Our customers build assembly and handling machines. They keep asking for a pneumatic cylinder with its own guide, so that they can bolt a tool straight to its moving plate to push, clamp, lift or stop workpieces in any position. They order by bore and stroke, and this one is 32 mm bore, 25 mm stroke. Plan on 4,000 a year. Air is filtered, 10 bar at most and usually 6. At 6 bar a moving load may use 70% of the piston's force, out and back. Fully out, it has to carry 180 N sideways, 50 mm ahead of the tool face, or the same load hung off to one side at the face with 6 N m of twist. Bare, it should run at 0.8 m/s. It has to absorb 0.4 J at each end, at 10 bar, with nothing for the user to adjust. It works from -20 to 80 °C.

It has to drop into existing machines. Retracted, keep it within 100 mm long, 125 wide and 55 high, and under 2 kg. The broad face mounts on a 20 x 43 mm pattern: M6 cap screws from above or M8 threads from below, with 12 mm centring sleeves sunk 2.6 mm. People also want to bolt it flat by its rear or one side. Tools use four M6 threads, 40 x 30 mm apart, with 9 mm sleeves sunk 2.1 mm. Air fittings are G1/8, from the top or the side as the machine allows. End positions are read by the usual size 8 switches that clamp in T-slots.

We're a machining shop, mostly turning and milling. One person puts these together at a bench with ordinary wrenches and simple holding aids, so nothing may need a setting gauge. Seals and bearings should be stock sizes.

---

**What the loads ask for**

The piston gives 804 mm² x 0.6 MPa = 482 N out. Less a 12 mm rod, it gives 415 N back. At 10 bar the push is 804 N. A moving load may therefore take 337 N out and 290 N back, and guide friction must fit in the rest.

The side load is worst with the slide fully out. The end stop is the other heavy case, because air keeps pushing while the blow is absorbed.

**Layout: one block, three rods**

The mounting screws at y = ±21.5 mm settle much of the width, since they pass between the piston and the guides.

| Option | At the brief's limits | Result |
|---|---|---|
| One profiled piston rod, no guides | Run out, the piston stands at the front cap, so the bearing base is short; the seal must follow corners to resist twist | Rejected |
| Separate compact cylinder in a guide block | A tube about 48 mm square covers the screw rows | Rejected |
| One block with three bores | 110 x 49 mm | Chosen |
| Guide rods passing through the rear | A 70 mm bearing base makes the retracted unit over 110 mm long and stops flat rear mounting | Rejected |
| Ball bushes, 20 x 32 x 45 | About 126 mm wide; stopping workpieces can dent the tracks | Rejected |
| Plain bushes, 20 x 24 x 45 | Fit, and take knocks better | Chosen |

From the centre outwards, 16 mm of bore radius, 2.2 wall, 6.6 screw hole, 2.2 wall and 12 bush radius make 39 mm. The guides are therefore 78 mm apart. They lie 2 mm below the piston axis. On that axis, the side port's drill would break into the bush seat; this way 1.2 mm of wall remains.

**Where the 73 mm of body length goes**

From the rear: 3 mm to the circlip, 1.5 circlip, 4.5 cap, 3.5 buffer, 16.5 piston with magnet carrier, 25 stroke, 3.5 buffer, 2.5 step, 4.5 cap, 1.5 circlip and a 7 mm recess. The lock nut enters that recess, so the yoke can retract to 2 mm from the body. With a 14 mm yoke, the unit is 89 mm long retracted and 114 mm run out.

The piston itself takes 11 mm, because a catalogue wear ring for this bore wants a 4 mm groove. A 10 mm piston would leave a land of only 0.1 mm in front of it.

**Guide at full stroke**

Each bush runs from x = 27.7 to 72.7, and the extended rod reaches back to 27.5. A longer bush would gain nothing. The load acts 91.3 mm ahead of the bushes:

- Rear reaction, both rods: 180 x 91.3 / 45 = 365 N.
- Front reaction: 365 + 180 = 545 N.
- Friction at a coefficient of 0.1: about 91 N.
- Rod bending: 8.2 N m / 778 mm³ = 11 MPa.
- Guide screw: 180 x 62.5 / 2 = 5.6 N m at the rod's end, or 0.6 kN over a 9.5 mm lever; 600 / 36.6 = 16 MPa, before tightening.

With the load to one side, one rod carries 167 N at the tool face. Its front bush reaction is 167 x 86.3 / 45 = 320 N.

Diametral play is 0.06 mm. From 20 to 80 °C the aluminium body outgrows the steel yoke by 78 x 11.5e-6 x 60 = 0.054 mm, so the play is nearly all used.

**Joining three rods without binding**

Each guide rod finds its place in a shallow yoke seat and takes one M8 screw. The piston rod needs freedom sideways but not along the stroke. A threaded sleeve with a 14 mm shank passes through a 14.5 mm yoke hole, and a lock nut clamps from behind. The sleeve is blind and seats on the rod's end, which sets the yoke without a gauge.

Tightening to 15 N m gives about 15 / (0.2 x 0.010) = 7.5 kN of clamp. The sleeve's head bears on about 62 mm², or 120 MPa. I choose a steel yoke for this and for its tool threads. It makes up 0.45 kg of the moving mass and causes the difference in growth.

**Stopping the piston**

A polyurethane buffer on each cap takes the blow. If it gives 0.54 mm, the peak is 2 x (400 + 804 x 0.54) / 0.54 = 3.1 kN. Warm, I estimate up to 1.2 mm of squeeze; there is 1.5 mm before hard contact.

The load then passes through:

- The cap's outer land, 1.5 mm thick: 3,100 / (π x 31.6 x 1.5) = 21 MPa in shear.
- The circlip groove in the body: 3,100 / 113 = 27 MPa, slightly more with the ring's gap.
- The piston rod's M8 stud, at most: 3,100 / 36.6 = 85 MPa, before tightening. Its 8.2 mm neck sees less.
- The magnet carrier's flange, at the rear stop: 6 x 3,100 x 1.7 / (π x 21.8 x 2.3²) = 87 MPa in bending.

**Air and switches**

Each chamber has a top and a side G1/8 port. One 4 mm drilling runs from the side port through the top port into the bore. Two taper plugs close the unused pair. At 0.8 m/s the air in a drilling moves at 804 x 0.8 / 12.6 = 51 m/s.

Two T-slots run the full length above a ring magnet on the piston, with about 4 mm of aluminium between slot and bore. The cylinder itself has no cables.

**Pieces and processes**

| Piece | Material | Process and what it asks |
|---|---|---|
| Body | Aluminium 6063-T6 | Own extrusion; bores and slots run straight through, then machining, honing and anodising |
| Yoke plate | Steel C45 | Milled from flat bar in two set-ups, zinc plated |
| Guide rods | Stainless steel 420 | Cut from tempered ground bar, tapped, centreless ground |
| Piston rod | Stainless steel 303 | Ground bar with turned ends, centreless ground |
| Caps | Aluminium 6061-T6 | Turned, anodised |
| Piston, magnet carrier | Aluminium 6061-T6 | Turned; the split lets the magnet go in |
| Lock nut, coupling sleeve | Steel 11SMnPb30 | Turned from hexagon bar, zinc plated |
| Buffers | TPU, 90 Shore A | Injection moulded, with draft |
| Centring sleeves | Stainless steel 303 | Turned |

Bought parts are the guide and rod bushes, wear ring, seals, O-rings, magnet, circlips, plugs, guide screws and piston nut. Extruding, moulding, honing, centreless grinding and coating fall outside turning and milling, so suppliers have to be found.

**Assembly and service**

1. Draw in the guide bushes with an M10 screw and stepped washers, then fit the complete front cap and its circlip. The cap's rod bush is drawn in the same way.
2. Build the piston on its rod and slide it in from the rear. The bore is relieved to 33 mm past the rear airway, so the seal misses that edge.
3. Fit the rear cap and circlip, then run on the lock nut.
4. Start the guide screws and slide the rods deep into their bushes. Tighten with the body on its plain side, so both rods lie the same way in their play.
5. Run the yoke out, hold the lock nut with a fork and tighten the sleeve with a socket wrench.
6. Plug the unused ports and test for leaks, starting pressure and stroke.

The draw screw spares the bench an arbor press. A guide bush is 0.045 mm over its seat and bears on it with about 20 MPa, taking the body as rigid. At a friction coefficient of 0.15 that asks for 3,390 x 20 x 0.15 = 10 kN of pull, or 0.2 x 0.010 x 10,000 = 20 N m at the wrench.

For a seal change, the yoke, lock nut and rear cap come off and the piston leaves by the rear.

**Check against the brief**

| Target | Verdict |
|---|---|
| 32 mm bore, 25 mm stroke | Met |
| 70% of force at 6 bar | To be tested: about 365 N out and 300 N back remain after guide friction and an estimated 25 N or less of seal drag |
| 10 bar | To be tested for leaks; the thinnest bore wall sees about 1 x 16 / 2.2 = 7 MPa |
| 180 N at 50 mm; 6 N m twist | Strength met: 11 MPa in the rods, against 300 MPa or more for 420; 0.6 kN on a guide screw, against 640 x 36.6 = 23 kN at class 8.8. A tightening torque that clamps between these two has to be set. Wear to be tested |
| 0.8 m/s bare | To be tested; 0.94 kg then carries 0.30 J |
| 0.4 J at each end, no adjustment | To be tested, hot and cold |
| -20 to 80 °C | To be tested: guide play suffices at nominal size, with almost nothing over; fits at their limits, seals and buffers need trying hot and cold |
| 100 x 125 x 55 mm | Met: 89 x 110 x 49 |
| Under 2 kg | Met: about 1.75 kg estimated; a steel body alone would weigh about 2 kg |
| Mounting, tool, port and switch interfaces | Met in size: 20 x 43 mm for M6 or M8, sleeve seats 12 x 2.6; tools 40 x 30 mm, M6, seats 9 x 2.1; four M6 each in the rear and plain side; G1/8 at top and side; T-slots 6.5 mm wide; how surely the magnet trips the switches is to be tested |
| 4,000 a year; bench assembly, no gauge; stock seals and bearings | Volume: not shown; 250 days of 8 hours give one person 30 minutes for each, so assembly has to be timed before release. No gauge: met, as the rod's end sets the yoke. Bench work: missed in part, as the circlips need their pliers; may these join the bench tools? A wrench draws in the bushes, with the pull still to be tried. Stock sizes: the wear ring is a catalogue size for a 32 mm bore; the guide bushes have standard diameters, but their 45 mm length, the rod bush, the lip seals and the wear ring in acetal must be confirmed with suppliers |

Some limits remain. Play alone lets the load point move about 0.15 mm from centre. The guide rods have no wipers, so chips must be kept away. The 2 mm yoke gap can pinch and needs guarding by the machine. The brief doesn't say whether the machines will see to both; if not, wipers and a cover over the gap must be added. A hanging load sinks when air is vented. For lifting, the machine's builder screws a pilot-operated check valve with a manual vent directly into the port of the chamber that carries the load. It is a stock fitting with a G1/8 thread, which other uses don't need, so the cylinder comes without it and a leaflet in the box must ask for it. The leaflet, still to be written, must also say to support the load and let out the trapped air before any work on the cylinder. Sinking through seal leakage has to be tested. An 18 kg load must arrive at about 0.2 m/s to stay within 0.4 J.

Open points:

- Draw screw's trial: holds up release, as the bush fits depend on it.
- Guide screws' tightening torque: holds up release, as the yoke's hold on the rods depends on it.
- Timing of assembly: holds up release, as the yearly volume depends on it.
- Answer on chips and guarding: holds up release, as the need for wipers and a cover depends on it.
- Leaflet: holds up release, as safe lifting and service depend on it.
- Answer on circlip pliers: holds up release, as the way the caps are held depends on it. If it is no, caps that a wrench can fasten have to be worked out; the model that follows doesn't have them.

design.py (build123d, millimetres) builds the pieces and their assembly, and ends with product, the parts list, where each made piece names the folder of its shop programs. Its other words: bodies: what moves as one, the first standing still; joins: how the copies of a body hold; joints: a tree, each at 0 in the pose drawn; flexible: thin and springy; stops: copies that meet at the end of a range; order: each copy with the way it comes from, and how far; show: about six seconds of the product at work; stands: false if it is held, hung or bolted down; mounted: what a wall, door or bench holds; beside: lies by the product; yearly: how many are made in a year; spec: the ratings, loads, sizes and flows of such a product; drives: what moves each axis; tools: tool points with their payload; tolerances: datums, sizes and fits that matter, by piece.

FILE: design.py
"""Guided pneumatic cylinder, 32 mm bore and 25 mm stroke, with plain bearings, elastic stops and a piston magnet.

X runs along the stroke from the body's rear face, Y across the three rods, Z up from the mounting face.
Round pieces are built about their own Z axis.
"""
import math

from build123d import *


# ---- The axis
BORE = 32
STROKE = 25
RUN_OUT = 15.5
WORKING_BAR, MOST_BAR = 6, 10

# ---- Body: one extrusion with three bores and two sensor slots
BODY_L, BODY_W, BODY_H = 73, 110, 49
BODY_CHAMFER, BODY_EDGE = 0.8, 0.2
AXIS_Z = 24
GUIDE_DROP = 2  # the guides lie below the piston's axis, which leaves room for the airways
GUIDE_Z = AXIS_Z - GUIDE_DROP
GUIDE_PITCH = 78
GUIDE_YS = (-GUIDE_PITCH / 2, GUIDE_PITCH / 2)
GUIDE_ROOM_D = 21.5  # as extruded, behind the bushes
MOUTH = 0.3  # chamfer at the mouths of bores and seats
DRILL_POINT = 118

# T-slots for size 8 cylinder sensors
SLOT_PITCH = 10
SLOT_MOUTH, SLOT_W = 5.3, 6.5  # undercut
SLOT_LIP, SLOT_DEPTH = 1.8, 5
SLOT_R = 0.4

# Cap seats: the air holds each cap against a circlip DIN 472 35 x 1.5; a shoulder keeps it from sliding in
CAP_SEAT_D = 34
CLIP_BORE_D = 35  # a step wider, so that the O-ring passes the groove's edges untouched and a chamfer mill reaches its lead-in
REAR_SEAT_DEPTH, FRONT_SEAT_DEPTH = 9.2, 13.2  # to the shoulders
CAP_FLOAT = 0.2  # between cap and shoulder, so that the circlip goes home at all tolerances
SEAL_LEAD, SEAL_LEAD_ANGLE = 0.4, 30  # a side, at each edge that presses a seal in
RELIEF_D, RELIEF_X = 33, 14.5  # the piston goes in from the rear, and its seal passes the airway's edge untouched
CLIP_T, CLIP_GROOVE_D, CLIP_GROOVE_W = 1.5, 37, 1.7  # the groove is 1.6 H13
CLIP_BACK, CLIP_LUG, CLIP_HOLE, CLIP_GAP = 3.4, 5.4, 2.5, 6.8

# Ports G1/8 (ISO 16030); fittings seal on the body's flat faces
PORT_D, PORT_PITCH, PORT_CORE = 9.728, 0.907, 8.8
PORT_THREAD_L, PORT_SINK_D = 7.4, 10.2  # full thread from the sealing face
PORT_TAP_L = PORT_THREAD_L + 2 * PORT_PITCH  # with the lead of a bottoming tap
PORT_XS = (12, 57)  # the rear one drives the yoke out, the front one draws it back
TOP_PORT_Y, TOP_PORT_DEPTH = 26, 11.5
SIDE_PORT_Z, SIDE_PORT_DEPTH = 38.5, 10.8  # ends short of the bush seat below it
AIRWAY_D, AIRWAY_END_Y = 4, 5  # from the side port through the top port into the bore
PLUG_L, PLUG_SOCKET, PLUG_SOCKET_DEPTH = 6, 5, 3.5  # two short plugs shut the pair that isn't piped, and fit either pair

# Coarse threads: size -> (pitch, tap drill)
METRIC = {6: (1, 5), 8: (1.25, 6.8)}

# Centring sleeves, for H7 seats: thread that goes with it -> (outside, bore, length, depth of the seat)
SLEEVES = {6: (9, 6.4, 4, 2.1), 8: (12, 10.3, 5, 2.6)}
SLEEVE_PLAY, SLEEVE_CHAMFER = 0.02, 0.3

# Through holes for M6 cap screws (ISO 4762)
MOUNT_XS, MOUNT_PITCH_Y = (24, 44), 43
MOUNT_HOLES = [(x, side * MOUNT_PITCH_Y / 2) for x in MOUNT_XS for side in (-1, 1)]
MOUNT_D, MOUNT_CBORE_D, MOUNT_CBORE_DEPTH = 6.6, 11, 6.8
BASE_THREAD, BASE_THREAD_L, BASE_DRILL_L = 8, 18, 22  # the same holes, tapped from below
FIX_THREAD, FIX_THREAD_L, FIX_DRILL_L = 6, 12, 15  # in the rear face and the plain side
SIDE_FIX_PITCH_Z = 32
SIDE_HOLES = [(x, GUIDE_Z + side * SIDE_FIX_PITCH_Z / 2) for x in MOUNT_XS for side in (-1, 1)]
REAR_FIX_PITCH_Y, REAR_FIX_ZS = 46, (9, 29)  # below the rear airway
REAR_HOLES = [(side * REAR_FIX_PITCH_Y / 2, z) for z in REAR_FIX_ZS for side in (-1, 1)]

# ---- Guide
GUIDE_D = 20
GUIDE_PLAY = 0.06  # takes up what the body grows more than the yoke from -20 to 80 C
GUIDE_CHAMFER = 0.5
GUIDE_END_X = 2.5  # rear end of the retracted rods: more than the yoke's gap, so they never reach a plate on the rear face
GUIDE_SCREW, GUIDE_SCREW_L = 8, 16  # ISO 4762
GUIDE_SCREW_HEAD_D, GUIDE_SCREW_HEAD_H, GUIDE_SCREW_SOCKET = 13, 8, 6
GUIDE_THREAD_L, GUIDE_DRILL_L = 15, 19
BUSH_OD, BUSH_L, BUSH_CHAMFER = 24, 45, 0.3  # ISO 2795 diameters; one bush a rod, as long as the extended rod reaches
BUSH_PRESS = 0.045  # bushes are sold about this much over their H7 seats; their bores are drawn as pressed in
BUSH_SEAT_L = BUSH_L + MOUTH  # pressed home on its shoulder, the bush never stands proud

# ---- Yoke plate
YOKE_L, YOKE_H, YOKE_T = 109, 45, 14
YOKE_CORNER, YOKE_EDGE = 1.5, 0.4
YOKE_GAP = 2  # to the body when retracted: it can pinch, so the host machine guards it
GUIDE_SEAT_D, GUIDE_SEAT_DEPTH = 20.2, 1.5  # the rods find their place in it before the screws are tightened
GUIDE_HOLE_D, GUIDE_CBORE_D, GUIDE_CBORE_DEPTH = 9, 15, 8.6
RECESS_D, RECESS_DEPTH = 26, 6
COUPLING_HOLE_D = 14.5  # radial play keeps the three rods from binding
COUPLING_HOLE_CHAMFER = 0.5  # clears the radius under the sleeve's head, so that the head lies flat anywhere in that play
TOOL_THREAD, TOOL_PITCH_Y, TOOL_PITCH_Z = 6, 40, 30
TOOL_HOLES = [(i * TOOL_PITCH_Z / 2, j * TOOL_PITCH_Y / 2) for i in (-1, 1) for j in (-1, 1)]
YOKE_GUIDE_HOLES = [(GUIDE_DROP, y) for y in GUIDE_YS]
GUIDE_L = BODY_L + YOKE_GAP + GUIDE_SEAT_DEPTH - GUIDE_END_X

# ---- Coupling: a blind sleeve seats on the rod's end, which sets the yoke's place; a lock nut clamps the yoke against its hexagon head
ROD_THREAD, ROD_PITCH, ROD_CORE = 10, 1.25, 8.8
NUT_AF, NUT_T = 22, 5
NUT_FACE_D, NUT_CHAMFER_ANGLE = 21.5, 20
NUT_TURN = 10
NUT_SINK_D = 10.6
COUPLING_AF, COUPLING_HEAD_T, COUPLING_TURN = 17, 5, 20  # a socket wrench fits round it in the recess
COUPLING_FACE_D, COUPLING_CHAMFER_ANGLE = 16.5, 30
COUPLING_DISH_D, COUPLING_DISH_DEPTH = 12, 1
COUPLING_D, COUPLING_L, COUPLING_CHAMFER = 14, 7.6, 0.4  # its shank ends short of the lock nut
COUPLING_FLOOR_Z = 2.5  # where the rod's end bears, from the head's underside
COUPLING_RELIEF_D, COUPLING_RELIEF_W = 10.4, 2  # run-out of the thread

# ---- Caps and buffers
OVERTRAVEL = 1.5  # room past each end of the stroke; the rated blow squeezes a warm buffer by up to 1.2
CAP_PLAY, CAP_T, CAP_EDGE = 0.06, 4.5, 0.2
CAP_RING_ID, RING_CORD = 31, 1.5
CAP_GROOVE_D, RING_GROOVE_W, CAP_LAND = 31.6, 2, 1.5  # the outer land reaches past the seat's lead-in
BUFFER_OD, BUFFER_T = 28, 3.5
BUFFER_NECK_D, BUFFER_NECK_L = 21, 1.2  # each buffer snaps over a bead on its cap
BUFFER_BEAD_D, BUFFER_BEAD_L, BUFFER_BEAD_LEAD = 22, 0.8, 0.4
BUFFER_MOUTH_D, BUFFER_DRAFT = 22.4, 2
BUFFER_NOTCHES, BUFFER_NOTCH_W, BUFFER_NOTCH_DEPTH = 4, 3, 0.8  # let the air reach the whole piston
BOSS_L = BUFFER_NECK_L + BUFFER_BEAD_L
NUT_POCKET_D, NUT_POCKET_FLOOR = 17, 2  # room for the piston nut in the rear cap
FRONT_STEP_L = 2.5  # keeps the front airway open
NOSE_D, NOSE_L = 18, 5.5  # holds the rod bush, and runs into the piston's pocket
ROD_BUSH_OD, ROD_BUSH_L, ROD_BUSH_LEAD, ROD_BUSH_JOINT = 14, 6, 0.6, 0.2
ROD_HOLE_D = 12.4
ROD_SEAL_OD, ROD_SEAL_W, ROD_SEAL_GROOVE_W = 18, 3.8, 4
WIPER_ROOM_D, WIPER_L = 15.5, 1
ROD_SEAL_DEPTH = 3.5  # sunk in the cap, so that the wiper stays on the retracted rod's shank
LIP_SQUEEZE = 0.25  # seals are drawn free, with their lips this far into what they bear on
FRONT_CAP_L = CAP_T + FRONT_STEP_L + BOSS_L + NOSE_L

# ---- Piston
PISTON_D, PISTON_L, PISTON_LAND, PISTON_EDGE = 31.5, 11, 1.2, 0.2
SEAL_ROOT_D, SEAL_W, SEAL_GROOVE_W = 24, 3.25, 3.5
WEAR_ID, WEAR_W, WEAR_GROOVE_W = 28.9, 3.8, 4  # the groove suits catalogue rings 1.5 thick
WEAR_PLAY, WEAR_GAP = 0.1, 1.5
WEAR_GROOVE_Z = 2 * PISTON_LAND + SEAL_GROOVE_W
PISTON_POCKET_D = NOSE_D + 1
PISTON_POCKET_DEPTH = NOSE_L + BOSS_L - BUFFER_T + OVERTRAVEL
STUD_RING_SEAT_D = 10.4  # open to the rear: the O-ring passes the thread slack, and the carrier presses it in on the plain stud
MAGNET_OD, MAGNET_ID, MAGNET_T = 31, 22, 3
CARRIER_FLANGE_T, CARRIER_PLAY = 2.3, 0.2  # the flange takes the rear buffer's blow, and the magnet lies unclamped beside it
CARRIER_L = CARRIER_FLANGE_T + MAGNET_T + CARRIER_PLAY
CARRIER_CBORE_D, CARRIER_CBORE_DEPTH = 18, 3.5  # for the piston nut and its socket wrench
PISTON_NUT_AF, PISTON_NUT_T = 13, 6.8  # ISO 4032 M8

# ---- Piston rod, from its rear end
ROD_D, ROD_PLAY = 12, 0.04
STUD_D, STUD_PLAY = 8, 0.04
STUD_TIP, STUD_THREAD_L = 1.2, 9.5
STUD_L = STUD_TIP + PISTON_NUT_T + CARRIER_L - CARRIER_CBORE_DEPTH + PISTON_L - PISTON_POCKET_DEPTH
ROD_LEAD_L, ROD_LEAD_D = 1, 10.8
ROD_NECK_D, ROD_NECK_L = 8.2, 2.5
ROD_THREAD_BEHIND = 8  # how far the thread reaches behind the yoke
ROD_THREAD_L = ROD_THREAD_BEHIND + YOKE_T - RECESS_DEPTH + COUPLING_FLOOR_Z
THREAD_CHAMFER = 0.8

# ---- Places along the axis
REAR_SHOULDER_X, FRONT_SHOULDER_X = REAR_SEAT_DEPTH, BODY_L - FRONT_SEAT_DEPTH
REAR_BUFFER_X = REAR_SHOULDER_X - CAP_FLOAT
REAR_CAP_X = REAR_BUFFER_X - CAP_T
FRONT_CAP_X = FRONT_SHOULDER_X + CAP_FLOAT + CAP_T
FRONT_BUFFER_X = FRONT_CAP_X - CAP_T - FRONT_STEP_L
CAP_RING_Z = CAP_LAND + RING_GROOVE_W / 2
CARRIER_X = REAR_BUFFER_X + BUFFER_T + RUN_OUT
PISTON_NUT_X = CARRIER_X + CARRIER_CBORE_DEPTH - PISTON_NUT_T
PISTON_X = CARRIER_X + CARRIER_L
ROD_X = PISTON_NUT_X - STUD_TIP
YOKE_X = BODY_L + YOKE_GAP + RUN_OUT
TOOL_FACE_X = YOKE_X + YOKE_T
ROD_SHANK_L = YOKE_X - ROD_THREAD_BEHIND - ROD_NECK_L - ROD_X - STUD_L
ROD_L = STUD_L + ROD_SHANK_L + ROD_NECK_L + ROD_THREAD_L

SMALL_SLEEVE_SPOTS = [(31 + 10 * k, 81) for k in range(4)]
LARGE_SLEEVE_SPOTS = [(39 + 14 * k, 92) for k in range(2)]

ABOVE = (Align.CENTER, Align.CENTER, Align.MIN)
BELOW = (Align.CENTER, Align.CENTER, Align.MAX)


def point_length(d, angle=DRILL_POINT):
    """Length of a drill's point."""
    return d / 2 / math.tan(math.radians(angle / 2))


def half_section(*corners):
    """The half section of a round piece, from corners given as (diameter, z)."""
    with BuildSketch(Plane.XZ) as section:
        with BuildLine():
            Polyline(*[(d / 2, z) for d, z in corners], close=True)
        make_face()
    return section.sketch


def drilled_hole(d, depth):
    """What a drill takes away below z = 0."""
    with BuildPart() as hole:
        revolve(half_section((0, 0), (d, 0), (d, -depth), (0, -depth - point_length(d))), Axis.Z)
    return hole.part


def tapped_hole(d, core, thread_l, drill_l, sink_d):
    """What a tapped blind hole takes away below z = 0: countersink, thread, tap drill and point."""
    with BuildPart() as hole:
        revolve(half_section((0, 0), (sink_d, 0), (d, (d - sink_d) / 2), (d, -thread_l), (core, -thread_l),
                             (core, -drill_l), (0, -drill_l - point_length(core))), Axis.Z)
    return hole.part


def seat(d, depth, mouth=MOUTH):
    """What a flat-bottomed seat with a chamfered mouth takes away below z = 0."""
    with BuildPart() as hole:
        revolve(half_section((0, 0), (d + 2 * mouth, 0), (d, -mouth), (d, -depth), (0, -depth)), Axis.Z)
    return hole.part


def fixing_hole(size, thread_l, drill_l):
    """A mounting thread with the seat for its centring sleeve."""
    sleeve_d, _, _, seat_depth = SLEEVES[size]
    with BuildPart() as hole:
        add(seat(sleeve_d, seat_depth))
        with Locations((0, 0, -seat_depth)):
            add(tapped_hole(size, METRIC[size][1], thread_l - seat_depth, drill_l - seat_depth, size + 2 * MOUTH))
    return hole.part


def seal_lead(d, z):
    """Two corners: the lead-in of a bore d whose edge lies at z."""
    return [(d + 2 * SEAL_LEAD, z), (d, z - SEAL_LEAD / math.tan(math.radians(SEAL_LEAD_ANGLE)))]


def clip_wall(depth):
    """How deep the wall lies that bears the circlip, in a cap seat of that depth."""
    return depth - CAP_FLOAT - CAP_T - CLIP_T


def cap_seat(depth):
    """The seat of an end cap, with the circlip's groove in its wider mouth."""
    outer = -clip_wall(depth)
    inner = outer - CLIP_GROOVE_W
    with BuildPart() as hole:
        revolve(half_section((0, 0), (CLIP_BORE_D + 2 * BODY_EDGE, 0), (CLIP_BORE_D, -BODY_EDGE), (CLIP_BORE_D, outer),
                             (CLIP_GROOVE_D, outer), (CLIP_GROOVE_D, inner), *seal_lead(CAP_SEAT_D, inner),
                             (CAP_SEAT_D, -depth), (0, -depth)), Axis.Z)
    return hole.part


def bore_relief():
    """The wider start of the piston's bore, from the rear face on z = 0 to past the airway."""
    lead = seal_lead(BORE, -RELIEF_X)
    with BuildPart() as hole:
        revolve(half_section((0, 0), (RELIEF_D, 0), (RELIEF_D, -RELIEF_X), *lead, (0, lead[-1][1])), Axis.Z)
    return hole.part


def body_outline():
    """Corners (y, z, radius) of the extrusion, anticlockwise."""
    y, c, step = BODY_W / 2, BODY_CHAMFER, (SLOT_W - SLOT_MOUTH) / 2
    flank = [(SLOT_MOUTH / 2, 0), (SLOT_MOUTH / 2, SLOT_LIP), (SLOT_W / 2, SLOT_LIP + step), (SLOT_W / 2, SLOT_DEPTH)]
    slot = flank + [(-across, deep) for across, deep in reversed(flank)]
    slots = [(side * SLOT_PITCH / 2 + across, BODY_H - deep, SLOT_R) for side in (1, -1) for across, deep in slot]
    return [(c - y, 0, 0), (y - c, 0, 0), (y, c, 0), (y, BODY_H - c, 0), (y - c, BODY_H, 0), *slots,
            (c - y, BODY_H, 0), (-y, BODY_H - c, 0), (-y, c, 0)]


def make_body():
    top = Plane.XY.offset(BODY_H)
    with BuildPart() as body:
        with BuildSketch(Plane.YZ) as section:
            with BuildLine():
                Polyline(*[corner[:2] for corner in body_outline()], close=True)
            make_face()
            fillet(section.vertices().filter_by_position(Axis.X, -SLOT_PITCH, SLOT_PITCH), SLOT_R)
            with Locations((0, AXIS_Z)):
                Circle(BORE / 2, mode=Mode.SUBTRACT)
            with Locations(*[(y, GUIDE_Z) for y in GUIDE_YS]):
                Circle(GUIDE_ROOM_D / 2, mode=Mode.SUBTRACT)
        extrude(amount=BODY_L)
        with BuildPart(mode=Mode.INTERSECT) as deburred:
            Box(BODY_L, BODY_W, BODY_H, align=(Align.MIN, Align.CENTER, Align.MIN))
            chamfer(deburred.edges().filter_by(Axis.X, reverse=True), BODY_EDGE)
        # Front face: cap seat and bush seats
        with Locations(on_axis(BODY_L)):
            add(cap_seat(FRONT_SEAT_DEPTH), mode=Mode.SUBTRACT)
        with Locations(*[on_guide(BODY_L, y) for y in GUIDE_YS]):
            add(seat(BUSH_OD, BUSH_SEAT_L), mode=Mode.SUBTRACT)
        # Rear face: cap seat, the bore's relief and mounting threads
        with Locations(on_axis(0, way=-1)):
            add(cap_seat(REAR_SEAT_DEPTH), mode=Mode.SUBTRACT)
            add(bore_relief(), mode=Mode.SUBTRACT)
        with Locations(*[Location((0, y, z), (0, -90, 0)) for y, z in REAR_HOLES]):
            add(fixing_hole(FIX_THREAD, FIX_THREAD_L, FIX_DRILL_L), mode=Mode.SUBTRACT)
        # Top face: through holes and ports
        with Locations(*[top.location * Pos(x, y) for x, y in MOUNT_HOLES]):
            add(seat(MOUNT_CBORE_D, MOUNT_CBORE_DEPTH, BODY_EDGE), mode=Mode.SUBTRACT)
            Hole(MOUNT_D / 2)
        with Locations(*[top.location * Pos(x, TOP_PORT_Y) for x in PORT_XS]):
            add(tapped_hole(PORT_D, PORT_CORE, PORT_TAP_L, TOP_PORT_DEPTH, PORT_SINK_D), mode=Mode.SUBTRACT)
        # Port side: second pair of ports, and the airways
        with Locations(*[in_side_port(x) for x in PORT_XS]):
            add(tapped_hole(PORT_D, PORT_CORE, PORT_TAP_L, SIDE_PORT_DEPTH, PORT_SINK_D), mode=Mode.SUBTRACT)
            add(drilled_hole(AIRWAY_D, BODY_W / 2 - AIRWAY_END_Y), mode=Mode.SUBTRACT)
        # Underside and plain side: mounting threads
        with Locations(*[Location((x, y, 0), (180, 0, 0)) for x, y in MOUNT_HOLES]):
            add(fixing_hole(BASE_THREAD, BASE_THREAD_L, BASE_DRILL_L), mode=Mode.SUBTRACT)
        with Locations(*[Location((x, -BODY_W / 2, z), (90, 0, 0)) for x, z in SIDE_HOLES]):
            add(fixing_hole(FIX_THREAD, FIX_THREAD_L, FIX_DRILL_L), mode=Mode.SUBTRACT)
    return body.part


def make_yoke_plate():
    """Its back lies on z = 0, the tool face on z = YOKE_T; its length runs along Y, and +X points to its underside."""
    sleeve_d, _, _, seat_depth = SLEEVES[TOOL_THREAD]
    with BuildPart() as yoke:
        with BuildSketch() as outline:
            Rectangle(YOKE_H, YOKE_L)
            chamfer(outline.vertices(), YOKE_CORNER)
        extrude(amount=YOKE_T)
        chamfer(yoke.edges().group_by(Axis.Z)[0] + yoke.edges().group_by(Axis.Z)[-1], YOKE_EDGE)
        with Locations((0, 0, YOKE_T)):
            add(seat(RECESS_D, RECESS_DEPTH), mode=Mode.SUBTRACT)
            with Locations((0, 0, -RECESS_DEPTH)):
                add(seat(COUPLING_HOLE_D, YOKE_T, COUPLING_HOLE_CHAMFER), mode=Mode.SUBTRACT)
            with Locations(*YOKE_GUIDE_HOLES):
                add(seat(GUIDE_CBORE_D, GUIDE_CBORE_DEPTH), mode=Mode.SUBTRACT)
            with Locations(*TOOL_HOLES):
                add(seat(sleeve_d, seat_depth), mode=Mode.SUBTRACT)
                with Locations((0, 0, -seat_depth)):
                    add(seat(TOOL_THREAD, YOKE_T), mode=Mode.SUBTRACT)
        with Locations(Rot(180, 0, 0)):
            CounterSinkHole(COUPLING_HOLE_D / 2, COUPLING_HOLE_D / 2 + MOUTH, counter_sink_angle=90)
            with Locations(*YOKE_GUIDE_HOLES):
                add(seat(GUIDE_SEAT_D, GUIDE_SEAT_DEPTH), mode=Mode.SUBTRACT)
                Hole(GUIDE_HOLE_D / 2)
            with Locations(*TOOL_HOLES):
                CounterSinkHole(TOOL_THREAD / 2, TOOL_THREAD / 2 + MOUTH, counter_sink_angle=90)
    return yoke.part


def make_guide_rod():
    """From its rear end on z = 0 to the tapped end."""
    with BuildPart() as rod:
        Cylinder((GUIDE_D - GUIDE_PLAY) / 2, GUIDE_L, align=ABOVE)
        chamfer(rod.edges().filter_by(GeomType.CIRCLE), GUIDE_CHAMFER)
        with Locations((0, 0, GUIDE_L)):
            add(tapped_hole(GUIDE_SCREW, METRIC[GUIDE_SCREW][1], GUIDE_THREAD_L, GUIDE_DRILL_L, GUIDE_SCREW + 2 * MOUTH), mode=Mode.SUBTRACT)
    return rod.part


def make_piston_rod():
    """From the piston's stud on z = 0 to the thread M10 x 1.25 in the yoke."""
    d, stud, c = ROD_D - ROD_PLAY, STUD_D - STUD_PLAY, THREAD_CHAMFER
    shank_end = STUD_L + ROD_SHANK_L
    neck_end = shank_end + ROD_NECK_L
    with BuildPart() as rod:
        revolve(half_section((0, 0), (STUD_D - 2 * c, 0), (STUD_D, c), (STUD_D, STUD_THREAD_L), (stud, STUD_THREAD_L + c),
                             (stud, STUD_L), (d, STUD_L), (d, shank_end - ROD_LEAD_L), (ROD_LEAD_D, shank_end), (ROD_NECK_D, shank_end),
                             (ROD_NECK_D, neck_end), (ROD_THREAD, neck_end),
                             (ROD_THREAD, ROD_L - c), (ROD_THREAD - 2 * c, ROD_L), (0, ROD_L)), Axis.Z)
    return rod.part


def chamfer_reach(length, angle):
    """How much the diameter grows over that length of a hexagon's chamfer."""
    return 2 * length / math.tan(math.radians(angle))


def make_lock_nut():
    face_d = NUT_FACE_D
    sink = (NUT_SINK_D - ROD_THREAD) / 2
    with BuildPart() as nut:
        with BuildSketch():
            RegularPolygon(NUT_AF / 2, 6, major_radius=False)
        extrude(amount=NUT_T)
        revolve(half_section((NUT_SINK_D, 0), (face_d, 0), (face_d + chamfer_reach(NUT_T / 2, NUT_CHAMFER_ANGLE), NUT_T / 2), (face_d, NUT_T),
                             (NUT_SINK_D, NUT_T), (ROD_THREAD, NUT_T - sink), (ROD_THREAD, sink)), Axis.Z, mode=Mode.INTERSECT)
    return nut.part


def make_coupling_sleeve():
    """The underside of its head lies on z = 0."""
    c, top, sink = COUPLING_CHAMFER, COUPLING_HEAD_T, (NUT_SINK_D - ROD_THREAD) / 2
    relief = COUPLING_FLOOR_Z - COUPLING_RELIEF_W
    with BuildPart() as sleeve:
        with BuildSketch():
            RegularPolygon(COUPLING_AF / 2, 6, major_radius=False)
        extrude(amount=top)
        revolve(half_section((0, 0), (COUPLING_FACE_D + chamfer_reach(top, COUPLING_CHAMFER_ANGLE), 0), (COUPLING_FACE_D, top), (0, top)),
                Axis.Z, mode=Mode.INTERSECT)
        revolve(half_section((0, -COUPLING_L), (COUPLING_D - 2 * c, -COUPLING_L), (COUPLING_D, c - COUPLING_L), (COUPLING_D, 0), (0, 0)), Axis.Z)
        # Blind thread, with its relief at the floor
        revolve(half_section((0, -COUPLING_L), (NUT_SINK_D, -COUPLING_L), (ROD_THREAD, sink - COUPLING_L), (ROD_THREAD, relief),
                             (COUPLING_RELIEF_D, relief), (COUPLING_RELIEF_D, COUPLING_FLOOR_Z), (0, COUPLING_FLOOR_Z)), Axis.Z, mode=Mode.SUBTRACT)
        with Locations((0, 0, top)):
            add(seat(COUPLING_DISH_D, COUPLING_DISH_DEPTH), mode=Mode.SUBTRACT)
    return sleeve.part


def cap_rim():
    """Corners of a cap's rim with its O-ring groove, from the outer face on z = 0 inward."""
    d, e, wall = CAP_SEAT_D - CAP_PLAY, CAP_EDGE, CAP_LAND + RING_GROOVE_W
    return [(d, 0), (d, CAP_LAND), (CAP_GROOVE_D, CAP_LAND), (CAP_GROOVE_D, wall), (d, wall), (d, CAP_T - e), (d - 2 * e, CAP_T)]


def buffer_boss(z):
    """Corners of the beaded boss that holds a buffer, from the buffer's seat at z."""
    return [(BUFFER_NECK_D, z), (BUFFER_NECK_D, z + BUFFER_NECK_L), (BUFFER_BEAD_D, z + BUFFER_NECK_L),
            (BUFFER_BEAD_D, z + BOSS_L - BUFFER_BEAD_LEAD), (BUFFER_BEAD_D - 2 * BUFFER_BEAD_LEAD, z + BOSS_L)]


def make_rear_cap():
    """Its outer face lies on z = 0; +Z points into the bore."""
    with BuildPart() as cap:
        revolve(half_section((0, 0), *cap_rim(), *buffer_boss(CAP_T), (0, CAP_T + BOSS_L)), Axis.Z)
        with Locations((0, 0, CAP_T + BOSS_L)):
            add(seat(NUT_POCKET_D, CAP_T + BOSS_L - NUT_POCKET_FLOOR), mode=Mode.SUBTRACT)
    return cap.part


def make_front_cap():
    """The face under the circlip lies on z = 0; +Z points into the bore."""
    step, end, e = CAP_T + FRONT_STEP_L, FRONT_CAP_L, MOUTH
    with BuildPart() as cap:
        revolve(half_section((0, 0), *cap_rim(), (BUFFER_OD, CAP_T), (BUFFER_OD, step), *buffer_boss(step),
                             (NOSE_D, end - NOSE_L), (NOSE_D, end - e), (NOSE_D - 2 * e, end), (0, end)), Axis.Z)
        Hole(ROD_HOLE_D / 2)
        with Locations((0, 0, end)):
            add(seat(ROD_BUSH_OD, ROD_BUSH_L), mode=Mode.SUBTRACT)
        with Locations(Rot(180, 0, 0)):
            add(seat(WIPER_ROOM_D, ROD_SEAL_DEPTH), mode=Mode.SUBTRACT)
        with Locations((0, 0, ROD_SEAL_DEPTH)):
            Cylinder(ROD_SEAL_OD / 2, ROD_SEAL_GROOVE_W, align=ABOVE, mode=Mode.SUBTRACT)
    return cap.part


def make_piston():
    """Its rear face lies on z = 0."""
    with BuildPart() as piston:
        Cylinder(PISTON_D / 2, PISTON_L, align=ABOVE)
        chamfer(piston.edges().filter_by(GeomType.CIRCLE), PISTON_EDGE)
        for root, z, width in ((SEAL_ROOT_D, PISTON_LAND, SEAL_GROOVE_W), (WEAR_ID, WEAR_GROOVE_Z, WEAR_GROOVE_W)):
            revolve(half_section((root, z), (BORE, z), (BORE, z + width), (root, z + width)), Axis.Z, mode=Mode.SUBTRACT)
        with Locations((0, 0, PISTON_L)):
            add(seat(PISTON_POCKET_D, PISTON_POCKET_DEPTH), mode=Mode.SUBTRACT)
            with Locations((0, 0, -PISTON_POCKET_DEPTH)):
                add(seat(STUD_D, PISTON_L), mode=Mode.SUBTRACT)
        with Locations(Rot(180, 0, 0)):
            add(seat(STUD_RING_SEAT_D, RING_GROOVE_W), mode=Mode.SUBTRACT)
    return piston.part


def make_magnet_carrier():
    """The piston's rear half; the face that meets the rear buffer lies on z = 0."""
    hub, e = MAGNET_ID - CARRIER_PLAY, PISTON_EDGE
    with BuildPart() as carrier:
        revolve(half_section((0, 0), (MAGNET_OD - 2 * e, 0), (MAGNET_OD, e), (MAGNET_OD, CARRIER_FLANGE_T), (hub, CARRIER_FLANGE_T),
                             (hub, CARRIER_L - MOUTH), (hub - 2 * MOUTH, CARRIER_L), (0, CARRIER_L)), Axis.Z)
        with Locations((0, 0, CARRIER_L)):
            CounterSinkHole(STUD_D / 2, STUD_D / 2 + MOUTH, counter_sink_angle=90)
        with Locations(Rot(180, 0, 0)):
            add(seat(CARRIER_CBORE_D, CARRIER_CBORE_DEPTH), mode=Mode.SUBTRACT)
    return carrier.part


def make_buffer():
    """Its seat lies on z = 0, the face that the piston meets on z = BUFFER_T."""
    lean = 2 * math.tan(math.radians(BUFFER_DRAFT))
    with BuildPart() as buffer:
        revolve(half_section((BUFFER_NECK_D + lean * BUFFER_NECK_L, 0), (BUFFER_OD, 0), (BUFFER_OD - lean * BUFFER_T, BUFFER_T),
                             (BUFFER_MOUTH_D + lean * (BUFFER_T - BUFFER_NECK_L), BUFFER_T), (BUFFER_MOUTH_D, BUFFER_NECK_L),
                             (BUFFER_NECK_D, BUFFER_NECK_L)), Axis.Z)
        for k in range(BUFFER_NOTCHES):
            with BuildSketch(Plane.XZ.rotated((0, 0, k * 360 / BUFFER_NOTCHES))):
                with Locations((0, BUFFER_T)):
                    Trapezoid(BUFFER_NOTCH_W, BUFFER_NOTCH_DEPTH, 60, rotation=180, align=(Align.CENTER, Align.MIN))
            extrude(amount=BUFFER_OD, mode=Mode.SUBTRACT)
    return buffer.part


def centring_sleeve(size):
    outside, bore, length, _ = SLEEVES[size]
    with BuildPart() as sleeve:
        Cylinder((outside - SLEEVE_PLAY) / 2, length, align=ABOVE)
        chamfer(sleeve.edges().filter_by(GeomType.CIRCLE), SLEEVE_CHAMFER)
        Hole(bore / 2)
    return sleeve.part


def make_small_centring_sleeve():
    return centring_sleeve(FIX_THREAD)


def make_large_centring_sleeve():
    return centring_sleeve(BASE_THREAD)


# ---- Bought parts

def make_guide_bush():
    with BuildPart() as bush:
        Cylinder((BUSH_OD + BUSH_PRESS) / 2, BUSH_L, align=ABOVE)
        Hole(GUIDE_D / 2)
        chamfer(bush.edges().filter_by(GeomType.CIRCLE), BUSH_CHAMFER)
    return bush.part


def make_rod_bush():
    d, lead = ROD_BUSH_OD + BUSH_PRESS, 2 * ROD_BUSH_LEAD * math.tan(math.radians(20))
    with BuildPart() as bush:
        revolve(half_section((ROD_D, 0), (d - lead, 0), (d, ROD_BUSH_LEAD), (d, ROD_BUSH_L - ROD_BUSH_LEAD),
                             (d - lead, ROD_BUSH_L), (ROD_D, ROD_BUSH_L)), Axis.Z)
        Box(d, ROD_BUSH_JOINT, ROD_BUSH_L, align=(Align.MIN, Align.CENTER, Align.MIN), mode=Mode.SUBTRACT)
    return bush.part


def make_piston_seal():
    """Two lips on the bore, one for each chamber; its middle lies on z = 0."""
    w, root, lip = SEAL_W / 2, SEAL_ROOT_D - 2 * LIP_SQUEEZE, BORE + 2 * LIP_SQUEEZE
    waist = (SEAL_ROOT_D + BORE) / 2
    flank = [(root, 0.6 * w), (SEAL_ROOT_D + 0.6, w), (waist - 1.5, w), (waist, 0.6 * w), (waist + 1.5, w), (BORE - 0.6, w), (lip, 0.8 * w), (lip, 0.4 * w)]
    with BuildPart() as seal:
        revolve(half_section(*flank, (BORE - 0.6, 0), *[(d, -z) for d, z in reversed(flank)]), Axis.Z)
    return seal.part


def make_rod_seal():
    """A U-cup whose heel lies on z = 0 and opens to the pressure at +Z, with a wiper lip below."""
    w, inner, outer = ROD_SEAL_W, ROD_D - 2 * LIP_SQUEEZE, ROD_SEAL_OD + 2 * LIP_SQUEEZE
    middle = (ROD_D + ROD_SEAL_OD) / 2
    with BuildPart() as seal:
        revolve(half_section((inner, -WIPER_L), (ROD_D + 1, -WIPER_L), (middle, 0), (ROD_SEAL_OD, 0), (ROD_SEAL_OD, 0.4 * w),
                             (outer, 0.85 * w), (ROD_SEAL_OD - 0.4, w), (middle + 1, w), (middle, 0.55 * w), (middle - 1, w),
                             (ROD_D + 0.4, w), (inner, 0.85 * w), (ROD_D + 0.4, 0.4 * w), (ROD_D + 0.6, 0)), Axis.Z)
    return seal.part


def make_wear_ring():
    """Split, so that it clips over the piston."""
    with BuildPart() as ring:
        with BuildSketch():
            Circle((BORE - WEAR_PLAY) / 2)
            Circle(WEAR_ID / 2, mode=Mode.SUBTRACT)
            Rectangle(BORE, WEAR_GAP, align=(Align.MIN, Align.CENTER), mode=Mode.SUBTRACT)
        extrude(amount=WEAR_W)
    return ring.part


def o_ring(bore):
    with BuildPart() as ring:
        Torus((bore + RING_CORD) / 2, RING_CORD / 2)
    return ring.part


def make_cap_o_ring():
    return o_ring(CAP_RING_ID)


def make_piston_o_ring():
    return o_ring(STUD_D)


def make_magnet_ring():
    with BuildPart() as magnet:
        Cylinder(MAGNET_OD / 2, MAGNET_T, align=ABOVE)
        Hole(MAGNET_ID / 2)
    return magnet.part


def make_circlip():
    """As it sits in its groove, with the gap at -Y."""
    outer = CLIP_GROOVE_D / 2
    reach, across = outer - CLIP_LUG + CLIP_HOLE, CLIP_GAP / 2 + CLIP_HOLE
    turn = math.asin(across / reach)
    with BuildPart() as ring:
        with BuildSketch() as flat:
            Circle(outer + CLIP_BACK)
            with Locations((0, -0.2 * CLIP_BACK)):
                Circle(outer - 0.8 * CLIP_BACK, mode=Mode.SUBTRACT)  # off centre: the ring thins towards its lugs
            with Locations(Rot(0, 0, math.degrees(turn))):
                with Locations((-CLIP_GAP / 4, -outer)):
                    Rectangle(2 * CLIP_HOLE + CLIP_GAP / 2, 2 * CLIP_LUG)
            mirror(about=Plane.YZ)
            Circle(outer, mode=Mode.INTERSECT)
            Rectangle(CLIP_GAP, 2 * outer, align=(Align.CENTER, Align.MAX), mode=Mode.SUBTRACT)
            fillet(flat.vertices(), 0.2 * CLIP_BACK)
            with Locations(*[(side * across, -reach * math.cos(turn)) for side in (-1, 1)]):
                Circle(CLIP_HOLE / 2, mode=Mode.SUBTRACT)
        extrude(amount=CLIP_T)
    return ring.part


def make_piston_nut():
    with BuildPart() as nut:
        with BuildSketch():
            RegularPolygon(PISTON_NUT_AF / 2, 6, major_radius=False)
        extrude(amount=PISTON_NUT_T)
        face_d, t = PISTON_NUT_AF - 0.5, PISTON_NUT_T
        revolve(half_section((STUD_D, 0), (face_d, 0), (face_d + t / math.tan(math.radians(30)), t / 2), (face_d, t), (STUD_D, t)),
                Axis.Z, mode=Mode.INTERSECT)
    return nut.part


def make_guide_screw():
    with BuildPart() as screw:
        Cylinder(GUIDE_SCREW_HEAD_D / 2, GUIDE_SCREW_HEAD_H, align=ABOVE)
        Cylinder(GUIDE_SCREW / 2, GUIDE_SCREW_L, align=BELOW)
        chamfer(screw.edges().group_by(Axis.Z)[0] + screw.edges().group_by(Axis.Z)[-1], 0.6)
        with BuildSketch(Plane.XY.offset(GUIDE_SCREW_HEAD_H)):
            RegularPolygon(GUIDE_SCREW_SOCKET / 2, 6, major_radius=False)
        extrude(amount=-0.55 * GUIDE_SCREW_HEAD_H, mode=Mode.SUBTRACT)
    return screw.part


def make_port_plug():
    """Its outer end lies on z = 0; the thread tapers 1:16."""
    with BuildPart() as plug:
        Cone(PORT_D / 2 - PLUG_L / 64, PORT_D / 2 + PLUG_L / 64, PLUG_L, align=BELOW)
        chamfer(plug.edges().filter_by(GeomType.CIRCLE), 0.6 * PORT_PITCH)
        with BuildSketch():
            RegularPolygon(PLUG_SOCKET / 2, 6, major_radius=False)
        extrude(amount=-PLUG_SOCKET_DEPTH, mode=Mode.SUBTRACT)
    return plug.part


# ---- Places

def on_axis(x, way=1):
    """At x on the piston's axis, with the piece's +Z forward (1) or rearward (-1)."""
    return Location((x, 0, AXIS_Z), (0, 90 * way, 0))


def on_guide(x, y):
    return Location((x, y, GUIDE_Z), (0, 90, 0))


def in_side_port(x):
    return Location((x, BODY_W / 2, SIDE_PORT_Z), (-90, 0, 0))

if __name__ == "__main__":
    guide_bush, guide_rod, guide_screw = make_guide_bush(), make_guide_rod(), make_guide_screw()
    buffer, circlip, cap_o_ring, port_plug = make_buffer(), make_circlip(), make_cap_o_ring(), make_port_plug()
    small_sleeve, large_sleeve = make_small_centring_sleeve(), make_large_centring_sleeve()
    assembly = Compound(children=[
        Location() * make_body(),  # Body-1
        *[on_guide(BODY_L - BUSH_SEAT_L, y) * guide_bush for y in GUIDE_YS],  # Guide bush
        on_axis(REAR_CAP_X) * make_rear_cap(),  # Rear cap-1
        on_axis(REAR_CAP_X + CAP_RING_Z) * cap_o_ring,  # Cap O-ring-1
        on_axis(REAR_BUFFER_X) * buffer,  # Buffer-1
        on_axis(REAR_CAP_X, way=-1) * Rot(0, 0, 90) * circlip,  # Circlip-1
        on_axis(FRONT_CAP_X, way=-1) * make_front_cap(),  # Front cap-1
        on_axis(FRONT_CAP_X - CAP_RING_Z) * cap_o_ring,  # Cap O-ring-2
        on_axis(FRONT_BUFFER_X, way=-1) * buffer,  # Buffer-2
        on_axis(FRONT_CAP_X - FRONT_CAP_L) * make_rod_bush(),  # Rod bush-1
        on_axis(FRONT_CAP_X - ROD_SEAL_DEPTH, way=-1) * make_rod_seal(),  # Rod seal-1
        on_axis(FRONT_CAP_X) * Rot(0, 0, -90) * circlip,  # Circlip-2
        *[in_side_port(x) * port_plug for x in PORT_XS],  # Port plug
        on_axis(ROD_X) * make_piston_rod(),  # Piston rod-1
        on_axis(PISTON_X) * make_piston(),  # Piston-1
        on_axis(PISTON_X + PISTON_LAND + SEAL_GROOVE_W / 2) * make_piston_seal(),  # Piston seal-1
        on_axis(PISTON_X + WEAR_GROOVE_Z + WEAR_GROOVE_W - WEAR_W) * make_wear_ring(),  # Wear ring-1
        on_axis(PISTON_X + RING_GROOVE_W / 2) * make_piston_o_ring(),  # Piston O-ring-1
        on_axis(CARRIER_X) * make_magnet_carrier(),  # Magnet carrier-1
        on_axis(CARRIER_X + CARRIER_FLANGE_T) * make_magnet_ring(),  # Magnet ring-1
        on_axis(PISTON_NUT_X) * make_piston_nut(),  # Piston nut, thread lock-1
        on_axis(YOKE_X) * make_yoke_plate(),  # Yoke plate-1
        *[on_guide(GUIDE_END_X + RUN_OUT, y) * guide_rod for y in GUIDE_YS],  # Guide rod
        *[on_guide(TOOL_FACE_X - GUIDE_CBORE_DEPTH, y) * guide_screw for y in GUIDE_YS],  # Guide screw, thread lock
        on_axis(YOKE_X - NUT_T) * Rot(0, 0, NUT_TURN) * make_lock_nut(),  # Lock nut-1
        on_axis(TOOL_FACE_X - RECESS_DEPTH) * Rot(0, 0, COUPLING_TURN) * make_coupling_sleeve(),  # Coupling sleeve-1
        *[Pos(x, y) * small_sleeve for x, y in SMALL_SLEEVE_SPOTS],  # Small centring sleeve
        *[Pos(x, y) * large_sleeve for x, y in LARGE_SLEEVE_SPOTS],  # Large centring sleeve
    ])


def thread(male, d, pitch, start, end):
    return {"male": male, "d": d, "pitch": pitch, "from": start, "to": end}


def face(at, within):
    return {"at": at, "place": within}


def copies(name, count):
    return [f"{name}-{k + 1}" for k in range(count)]


WORKING_PUSH, MOST_PUSH = (int(math.pi * BORE ** 2 / 4 * bar / 10) for bar in (WORKING_BAR, MOST_BAR))
SIDE_LOAD, LOAD_REACH = 180, 50  # the rated load in N, and how far ahead of the tool face it acts
TWIST = 6  # the rated torque about the stroke in N m
END_BLOW = 3100  # in N, where a buffer takes the rated 0.4 J at 10 bar
FROM_FRONT, FROM_REAR = [1, 0, 0], [-1, 0, 0]
SIDE_PORTS = [thread(False, PORT_D, PORT_PITCH, [x, BODY_W / 2, SIDE_PORT_Z], [x, BODY_W / 2 - PORT_THREAD_L, SIDE_PORT_Z]) for x in PORT_XS]
TOP_PORTS = [thread(False, PORT_D, PORT_PITCH, [x, TOP_PORT_Y, BODY_H], [x, TOP_PORT_Y, BODY_H - PORT_THREAD_L]) for x in PORT_XS]
SLEEVE_COPIES = copies("Small centring sleeve", 4) + copies("Large centring sleeve", 2)

# Supply: filtered air at 1.5 to 10 bar from the host machine's 5/2 valve. The top ports are open and the side pair is plugged.
# The cylinder has no cables or boards; the user's 24 V switches clamp in the slots and read the piston's magnet.
product = {
    "name": "Guided pneumatic cylinder, 32 mm bore, 25 mm stroke",
    "yearly": 4000,
    "pieces": {
        # One clear anodic coat all over; the piston's bore is honed before it, and only rubber and acetal run there, greased
        "Body": {"folder": "body", "material": "aluminium 6063-T6", "finish": "anodised aluminium", "threads": SIDE_PORTS + TOP_PORTS},
        "Yoke plate": {"folder": "yoke_plate", "material": "steel C45", "finish": "zinc steel"},
        "Guide rod": {"folder": "guide_rod", "material": "stainless steel 420", "finish": "polished stainless steel"},
        "Piston rod": {"folder": "piston_rod", "material": "stainless steel 303", "finish": "polished stainless steel",
                       "threads": [thread(True, STUD_D, METRIC[STUD_D][0], [0, 0, 0], [0, 0, STUD_THREAD_L]),
                                   thread(True, ROD_THREAD, ROD_PITCH, [0, 0, ROD_L - ROD_THREAD_L], [0, 0, ROD_L])]},
        "Lock nut": {"folder": "lock_nut", "material": "free-cutting steel 11SMnPb30", "finish": "zinc steel",
                     "threads": [thread(False, ROD_THREAD, ROD_PITCH, [0, 0, 0], [0, 0, NUT_T])]},
        "Coupling sleeve": {"folder": "coupling_sleeve", "material": "free-cutting steel 11SMnPb30", "finish": "zinc steel",
                            "threads": [thread(False, ROD_THREAD, ROD_PITCH, [0, 0, -COUPLING_L], [0, 0, COUPLING_FLOOR_Z - COUPLING_RELIEF_W])]},
        "Front cap": {"folder": "front_cap", "material": "aluminium 6061-T6", "finish": "anodised aluminium"},
        "Rear cap": {"folder": "rear_cap", "material": "aluminium 6061-T6", "finish": "anodised aluminium"},
        "Piston": {"folder": "piston", "material": "aluminium 6061-T6", "finish": "aluminium"},
        "Magnet carrier": {"folder": "magnet_carrier", "material": "aluminium 6061-T6", "finish": "aluminium"},
        "Buffer": {"folder": "buffer", "material": "TPU", "finish": "#d9b25f plastic"},  # 90 Shore A
        "Wear ring": {"bought": "split wear ring for 32 mm bore, 3.8 x 1.5, acetal", "material": "acetal (POM)", "finish": "white plastic",
                      "grams": 0.8},
        "Small centring sleeve": {"folder": "small_centring_sleeve", "material": "stainless steel 303", "finish": "stainless steel"},
        "Large centring sleeve": {"folder": "large_centring_sleeve", "material": "stainless steel 303", "finish": "stainless steel"},
        "Guide bush": {"bought": "sintered bronze bush 20 x 24 x 45", "material": "sintered bronze SINT-A50, oil-soaked", "finish": "bronze",
                       "grams": 41},
        "Rod bush": {"bought": "wrapped composite bush 12 x 14 x 6", "material": "mild steel strip with sintered bronze and PTFE lining",
                     "finish": "tin-plated steel", "grams": 1.8},
        "Piston seal": {"bought": "double-acting pneumatic piston seal 32 x 24 x 3.25, NBR, 12 bar", "material": "rubber NBR", "finish": "black rubber",
                        "grams": 1.4},
        "Rod seal": {"bought": "pneumatic rod seal with wiper lip 12 x 18 x 4.8, polyurethane u-cup, 16 bar", "material": "TPU",
                     "finish": "blue rubber", "grams": 0.7},
        "Cap O-ring": {"bought": f"ORING {CAP_RING_ID}x{RING_CORD}", "material": "rubber NBR"},
        "Piston O-ring": {"bought": f"ORING {STUD_D}x{RING_CORD}", "material": "rubber NBR"},
        # Ferrite powder bound in plastic
        "Magnet ring": {"bought": "plastic-bonded ferrite ring magnet 31 x 22 x 3, magnetised along", "material": "ferrite",
                        "finish": "dark grey plastic", "grams": 4.1},
        "Circlip": {"bought": "bore circlip DIN 472 35 x 1.5, groove 37 x 1.6", "material": "spring steel", "finish": "blackened spring steel", "grams": 3.3,
                    "flexible": True},
        "Piston nut, thread lock": {"bought": f"ISO4032 M{STUD_D}"},
        "Guide screw, thread lock": {"bought": f"ISO4762 M{GUIDE_SCREW}x{GUIDE_SCREW_L}", "finish": "zinc steel"},
        "Port plug": {"bought": "short taper screw plug R1/8 x 6 with thread sealant, steel, hexagon socket 5", "material": "mild steel S235",
                      "finish": "zinc steel", "grams": 2.8,
                      "threads": [{**thread(True, PORT_D, PORT_PITCH, [0, 0, 0], [0, 0, -PLUG_L]), "taper": "1:16"}]},
    },
    "bodies": {
        "body": ["Body-1"],
        "slide": ["Yoke plate-1", *copies("Guide rod", 2), *copies("Guide screw, thread lock", 2), "Lock nut-1", "Coupling sleeve-1", "Piston rod-1",
                  "Piston-1", "Piston seal-1", "Wear ring-1", "Piston O-ring-1", "Magnet carrier-1", "Magnet ring-1", "Piston nut, thread lock-1"],
    },
    "joins": [
        *[[bush, "Body-1", "press"] for bush in copies("Guide bush", 2)],
        ["Rod bush-1", "Front cap-1", "press"],
        ["Buffer-1", "Rear cap-1", "snap"],
        ["Buffer-2", "Front cap-1", "snap"],
        ["Wear ring-1", "Piston-1", "snap"],
        *[[clip, "Body-1", "snap"] for clip in copies("Circlip", 2)],
    ],
    "joints": [{"name": "stroke", "type": "slide", "on": "body", "moves": "slide", "at": [BODY_L, 0, AXIS_Z], "axis": [1, 0, 0],
                "range": [-RUN_OUT, STROKE - RUN_OUT]}],
    "stops": [{"joint": "stroke", "at": -RUN_OUT, "between": ["Magnet carrier-1", "Buffer-1"]},
              {"joint": "stroke", "at": STROKE - RUN_OUT, "between": ["Piston-1", "Buffer-2"]}],
    # The speed is that of the bare yoke: a tool must arrive slower, with 0.4 J at most. No brake: vented, a hanging load sinks.
    "drives": [{"joint": "stroke", "by": ["Body-1", "Piston-1"], "rated": WORKING_PUSH, "peak": MOST_PUSH, "speed": 800}],
    # The payload is the rated side load, which may act LOAD_REACH ahead of this point
    "tools": [{"on": "Yoke plate-1", "at": [TOOL_FACE_X, 0, AXIS_Z], "payload_kg": SIDE_LOAD / 10}],
    # Seals, bore and guide rods are greased as they go together
    "order": [
        {"put": ["Body-1"]},
        # Drawn in by an M10 screw and a wrench, as is the rod bush
        {"put": copies("Guide bush", 2), "from": FROM_FRONT, "travel": 50},
        {"group": "front cap", "steps": [
            {"put": ["Front cap-1"]},
            {"put": ["Rod bush-1"], "from": FROM_REAR, "travel": 12},
            {"put": ["Rod seal-1"], "from": FROM_FRONT, "travel": 10},
            {"put": ["Cap O-ring-2"], "from": FROM_REAR, "travel": 15},
            {"put": ["Buffer-2"], "from": FROM_REAR, "travel": 15}]},
        {"put": ["@front cap"], "from": FROM_FRONT, "travel": 30},
        {"put": ["Circlip-2"], "from": FROM_FRONT, "travel": 15},
        # The rod stands in a soft collet while its nut is tightened with 6 N m
        {"group": "piston", "steps": [
            {"put": ["Piston-1"]},
            {"put": ["Piston seal-1"], "from": FROM_REAR, "travel": 10},
            {"put": ["Wear ring-1"], "from": FROM_FRONT, "travel": 10},
            {"put": ["Piston rod-1"], "from": FROM_FRONT, "travel": 25},
            {"put": ["Piston O-ring-1"], "from": FROM_REAR, "travel": 15},
            {"group": "magnet", "steps": [
                {"put": ["Magnet carrier-1"]},
                {"put": ["Magnet ring-1"], "from": FROM_FRONT, "travel": 10}]},
            {"put": ["@magnet"], "from": FROM_REAR, "travel": 15},
            {"put": ["Piston nut, thread lock-1"], "from": FROM_REAR, "travel": 10}]},
        # From the rear, so that the piston's seal never reaches the front airway; it comes out this way for a seal change too
        {"put": ["@piston"], "from": FROM_REAR, "travel": 105},
        {"group": "rear cap", "steps": [
            {"put": ["Rear cap-1"]},
            {"put": ["Cap O-ring-1"], "from": FROM_FRONT, "travel": 10},
            {"put": ["Buffer-1"], "from": FROM_FRONT, "travel": 10}]},
        {"put": ["@rear cap"], "from": FROM_REAR, "travel": 20},
        {"put": ["Circlip-1"], "from": FROM_REAR, "travel": 10},
        # With thread lock, run on a turn past its place
        {"put": ["Lock nut-1"], "from": FROM_FRONT, "travel": 20},
        # The guide screws are only started here. They are tightened with the rods deep in their bushes and the body on its plain side:
        # both rods then lie the same way in their play, and take the bushes' pitch
        {"group": "yoke", "steps": [
            {"put": ["Yoke plate-1"]},
            {"put": copies("Guide rod", 2), "from": FROM_REAR, "travel": 10},
            {"put": copies("Guide screw, thread lock", 2), "from": FROM_FRONT, "travel": 30}]},
        {"put": ["@yoke"], "from": FROM_FRONT, "travel": 90},
        # With thread lock, by a straight socket wrench, the yoke run out and the lock nut held in a fork.
        # The sleeve seats on the rod's end; the rod then turns with it and draws the nut up against the yoke, to 15 N m
        {"put": ["Coupling sleeve-1"], "from": FROM_FRONT, "travel": 20},
        {"put": copies("Port plug", 2), "from": [0, 1, 0], "travel": 10},
        # The sleeves are packed in a bag
        {"put": copies("Large centring sleeve", 2), "from": [0, 0, 1], "travel": 10},
        {"put": copies("Small centring sleeve", 4), "from": [0, 0, 1], "travel": 10},
    ],
    "show": [
        {"move": {"stroke": -RUN_OUT}, "seconds": 0.5},
        {"move": {"stroke": STROKE - RUN_OUT}, "seconds": 1.3},
        {"move": {"stroke": -RUN_OUT}, "seconds": 1.3},
        {"move": {"stroke": STROKE - RUN_OUT}, "seconds": 0.8},
        {"move": {"stroke": -RUN_OUT}, "seconds": 0.8},
        {"move": {"stroke": STROKE - RUN_OUT}, "seconds": 0.8},
        {"move": {"stroke": 0}, "seconds": 0.7},
    ],
    "stands": False,
    "mounted": ["Body-1"],
    "beside": SLEEVE_COPIES,
    # Sizes hold after coating. The lengths leave each cap 0.07 to 0.4 of float, and the yoke's gap within 0.65.
    "tolerances": {
        "Body": {"general": "ISO 2768-mK", "datums": [[BODY_L / 2, 0, 0], [BODY_L, 0, 2], [BODY_L / 2, 0, AXIS_Z - BORE / 2]],
                 "features": [{"at": [BODY_L / 2, 0, AXIS_Z], "d": BORE, "size": "H8", "ra": 0.4},
                              *[{"at": [BODY_L - BUSH_L / 2, y, GUIDE_Z], "d": BUSH_OD, "size": "H7", "position": 0.04} for y in GUIDE_YS],
                              *[{"at": [x, 0, AXIS_Z], "d": CAP_SEAT_D, "size": "H8", "ra": 0.8} for x in (REAR_CAP_X + CAP_RING_Z, FRONT_CAP_X - CAP_RING_Z)],
                              *[{"at": [x, 0, AXIS_Z], "d": CLIP_GROOVE_D, "size": "H12"} for x in (REAR_CAP_X - CLIP_T / 2, FRONT_CAP_X + CLIP_T / 2)],
                              *[face([x, 0, AXIS_Z - (CLIP_BORE_D + CLIP_GROOVE_D) / 4], 0.05) for x in (REAR_CAP_X - CLIP_T, FRONT_CAP_X + CLIP_T)],
                              *[face([x, 0, AXIS_Z - (CAP_SEAT_D + RELIEF_D) / 4], 0.05) for x in (REAR_SHOULDER_X, FRONT_SHOULDER_X)],
                              face([0, 0, 2], 0.1)]},
        "Guide rod": {"datums": [[GUIDE_D / 3, 0, GUIDE_L]],
                      "features": [{"at": [0, 0, GUIDE_L / 2], "d": GUIDE_D - GUIDE_PLAY, "size": "js6", "ra": 0.4}, face([0, 0, 0], 0.1)]},
        "Piston rod": {"datums": [[(STUD_D + ROD_D) / 4, 0, STUD_L]],
                       "features": [{"at": [0, 0, STUD_L + ROD_SHANK_L / 2], "d": ROD_D - ROD_PLAY, "size": "js7", "ra": 0.4}, face([0, 0, ROD_L], 0.1)]},
        "Front cap": {"datums": [[BORE / 2, 0, 0]],
                      "features": [{"at": [0, 0, FRONT_CAP_L - ROD_BUSH_L / 2], "d": ROD_BUSH_OD, "size": "H7"}, face([BORE / 2, 0, CAP_T], 0.03)]},
        "Rear cap": {"datums": [[BORE / 2, 0, 0]], "features": [face([BORE / 2, 0, CAP_T], 0.03)]},
        "Magnet carrier": {"datums": [[MAGNET_ID / 2, 0, 0]], "features": [face([STUD_D, 0, CARRIER_L], 0.05)]},
        "Piston": {"datums": [[STUD_D, 0, 0]], "features": [face([STUD_D, 0, PISTON_L - PISTON_POCKET_DEPTH], 0.05)]},
        "Coupling sleeve": {"datums": [[(COUPLING_D + COUPLING_AF) / 4, 0, 0]], "features": [face([0, 0, COUPLING_FLOOR_Z], 0.05)]},
        "Yoke plate": {"datums": [[RECESS_D / 3, 0, 0]], "features": [face([RECESS_D / 3, 0, YOKE_T - RECESS_DEPTH], 0.05)]},
    },
    "spec": {
        "grams": 1750,
        "size": [TOOL_FACE_X, BODY_W, BODY_H],  # without the loose sleeves
        "celsius": [-20, 80],
        "mates": [["Body-1", "G1/8"], ["Body-1", "M8"], ["Yoke plate-1", "M6"]],
        # A moving load may use 70% of the piston's force
        "work": [{"drive": "stroke", "by": "fluid", "out": "stroke", "travel": STROKE, "newtons": 0.7 * WORKING_PUSH, "rated": WORKING_PUSH}],
        "loads": [{"in": "Body-1", "bar": MOST_BAR},
                  {"on": "Yoke plate-1", "newtons": SIDE_LOAD, "way": [0, 0, -1], "at": [TOOL_FACE_X + LOAD_REACH, 0, AXIS_Z]},
                  {"on": "Yoke plate-1", "newtons": SIDE_LOAD, "way": [0, 0, -1], "at": [TOOL_FACE_X, 1000 * TWIST / SIDE_LOAD, AXIS_Z]},
                  {"joint": "stroke", "newtons": MOST_PUSH},
                  {"joint": "stroke", "newtons": END_BLOW}],
        # From each open port to its own side of the piston
        "flows": [{"of": "air", "bar": MOST_BAR, "in": [x, TOP_PORT_Y, BODY_H - 2], "out": [chamber_x, 0, AXIS_Z + BORE / 2 - 5]}
                  for x, chamber_x in zip(PORT_XS, (CARRIER_X - RUN_OUT / 2, PISTON_X + PISTON_L + (STROKE - RUN_OUT) / 2))],
    },
}
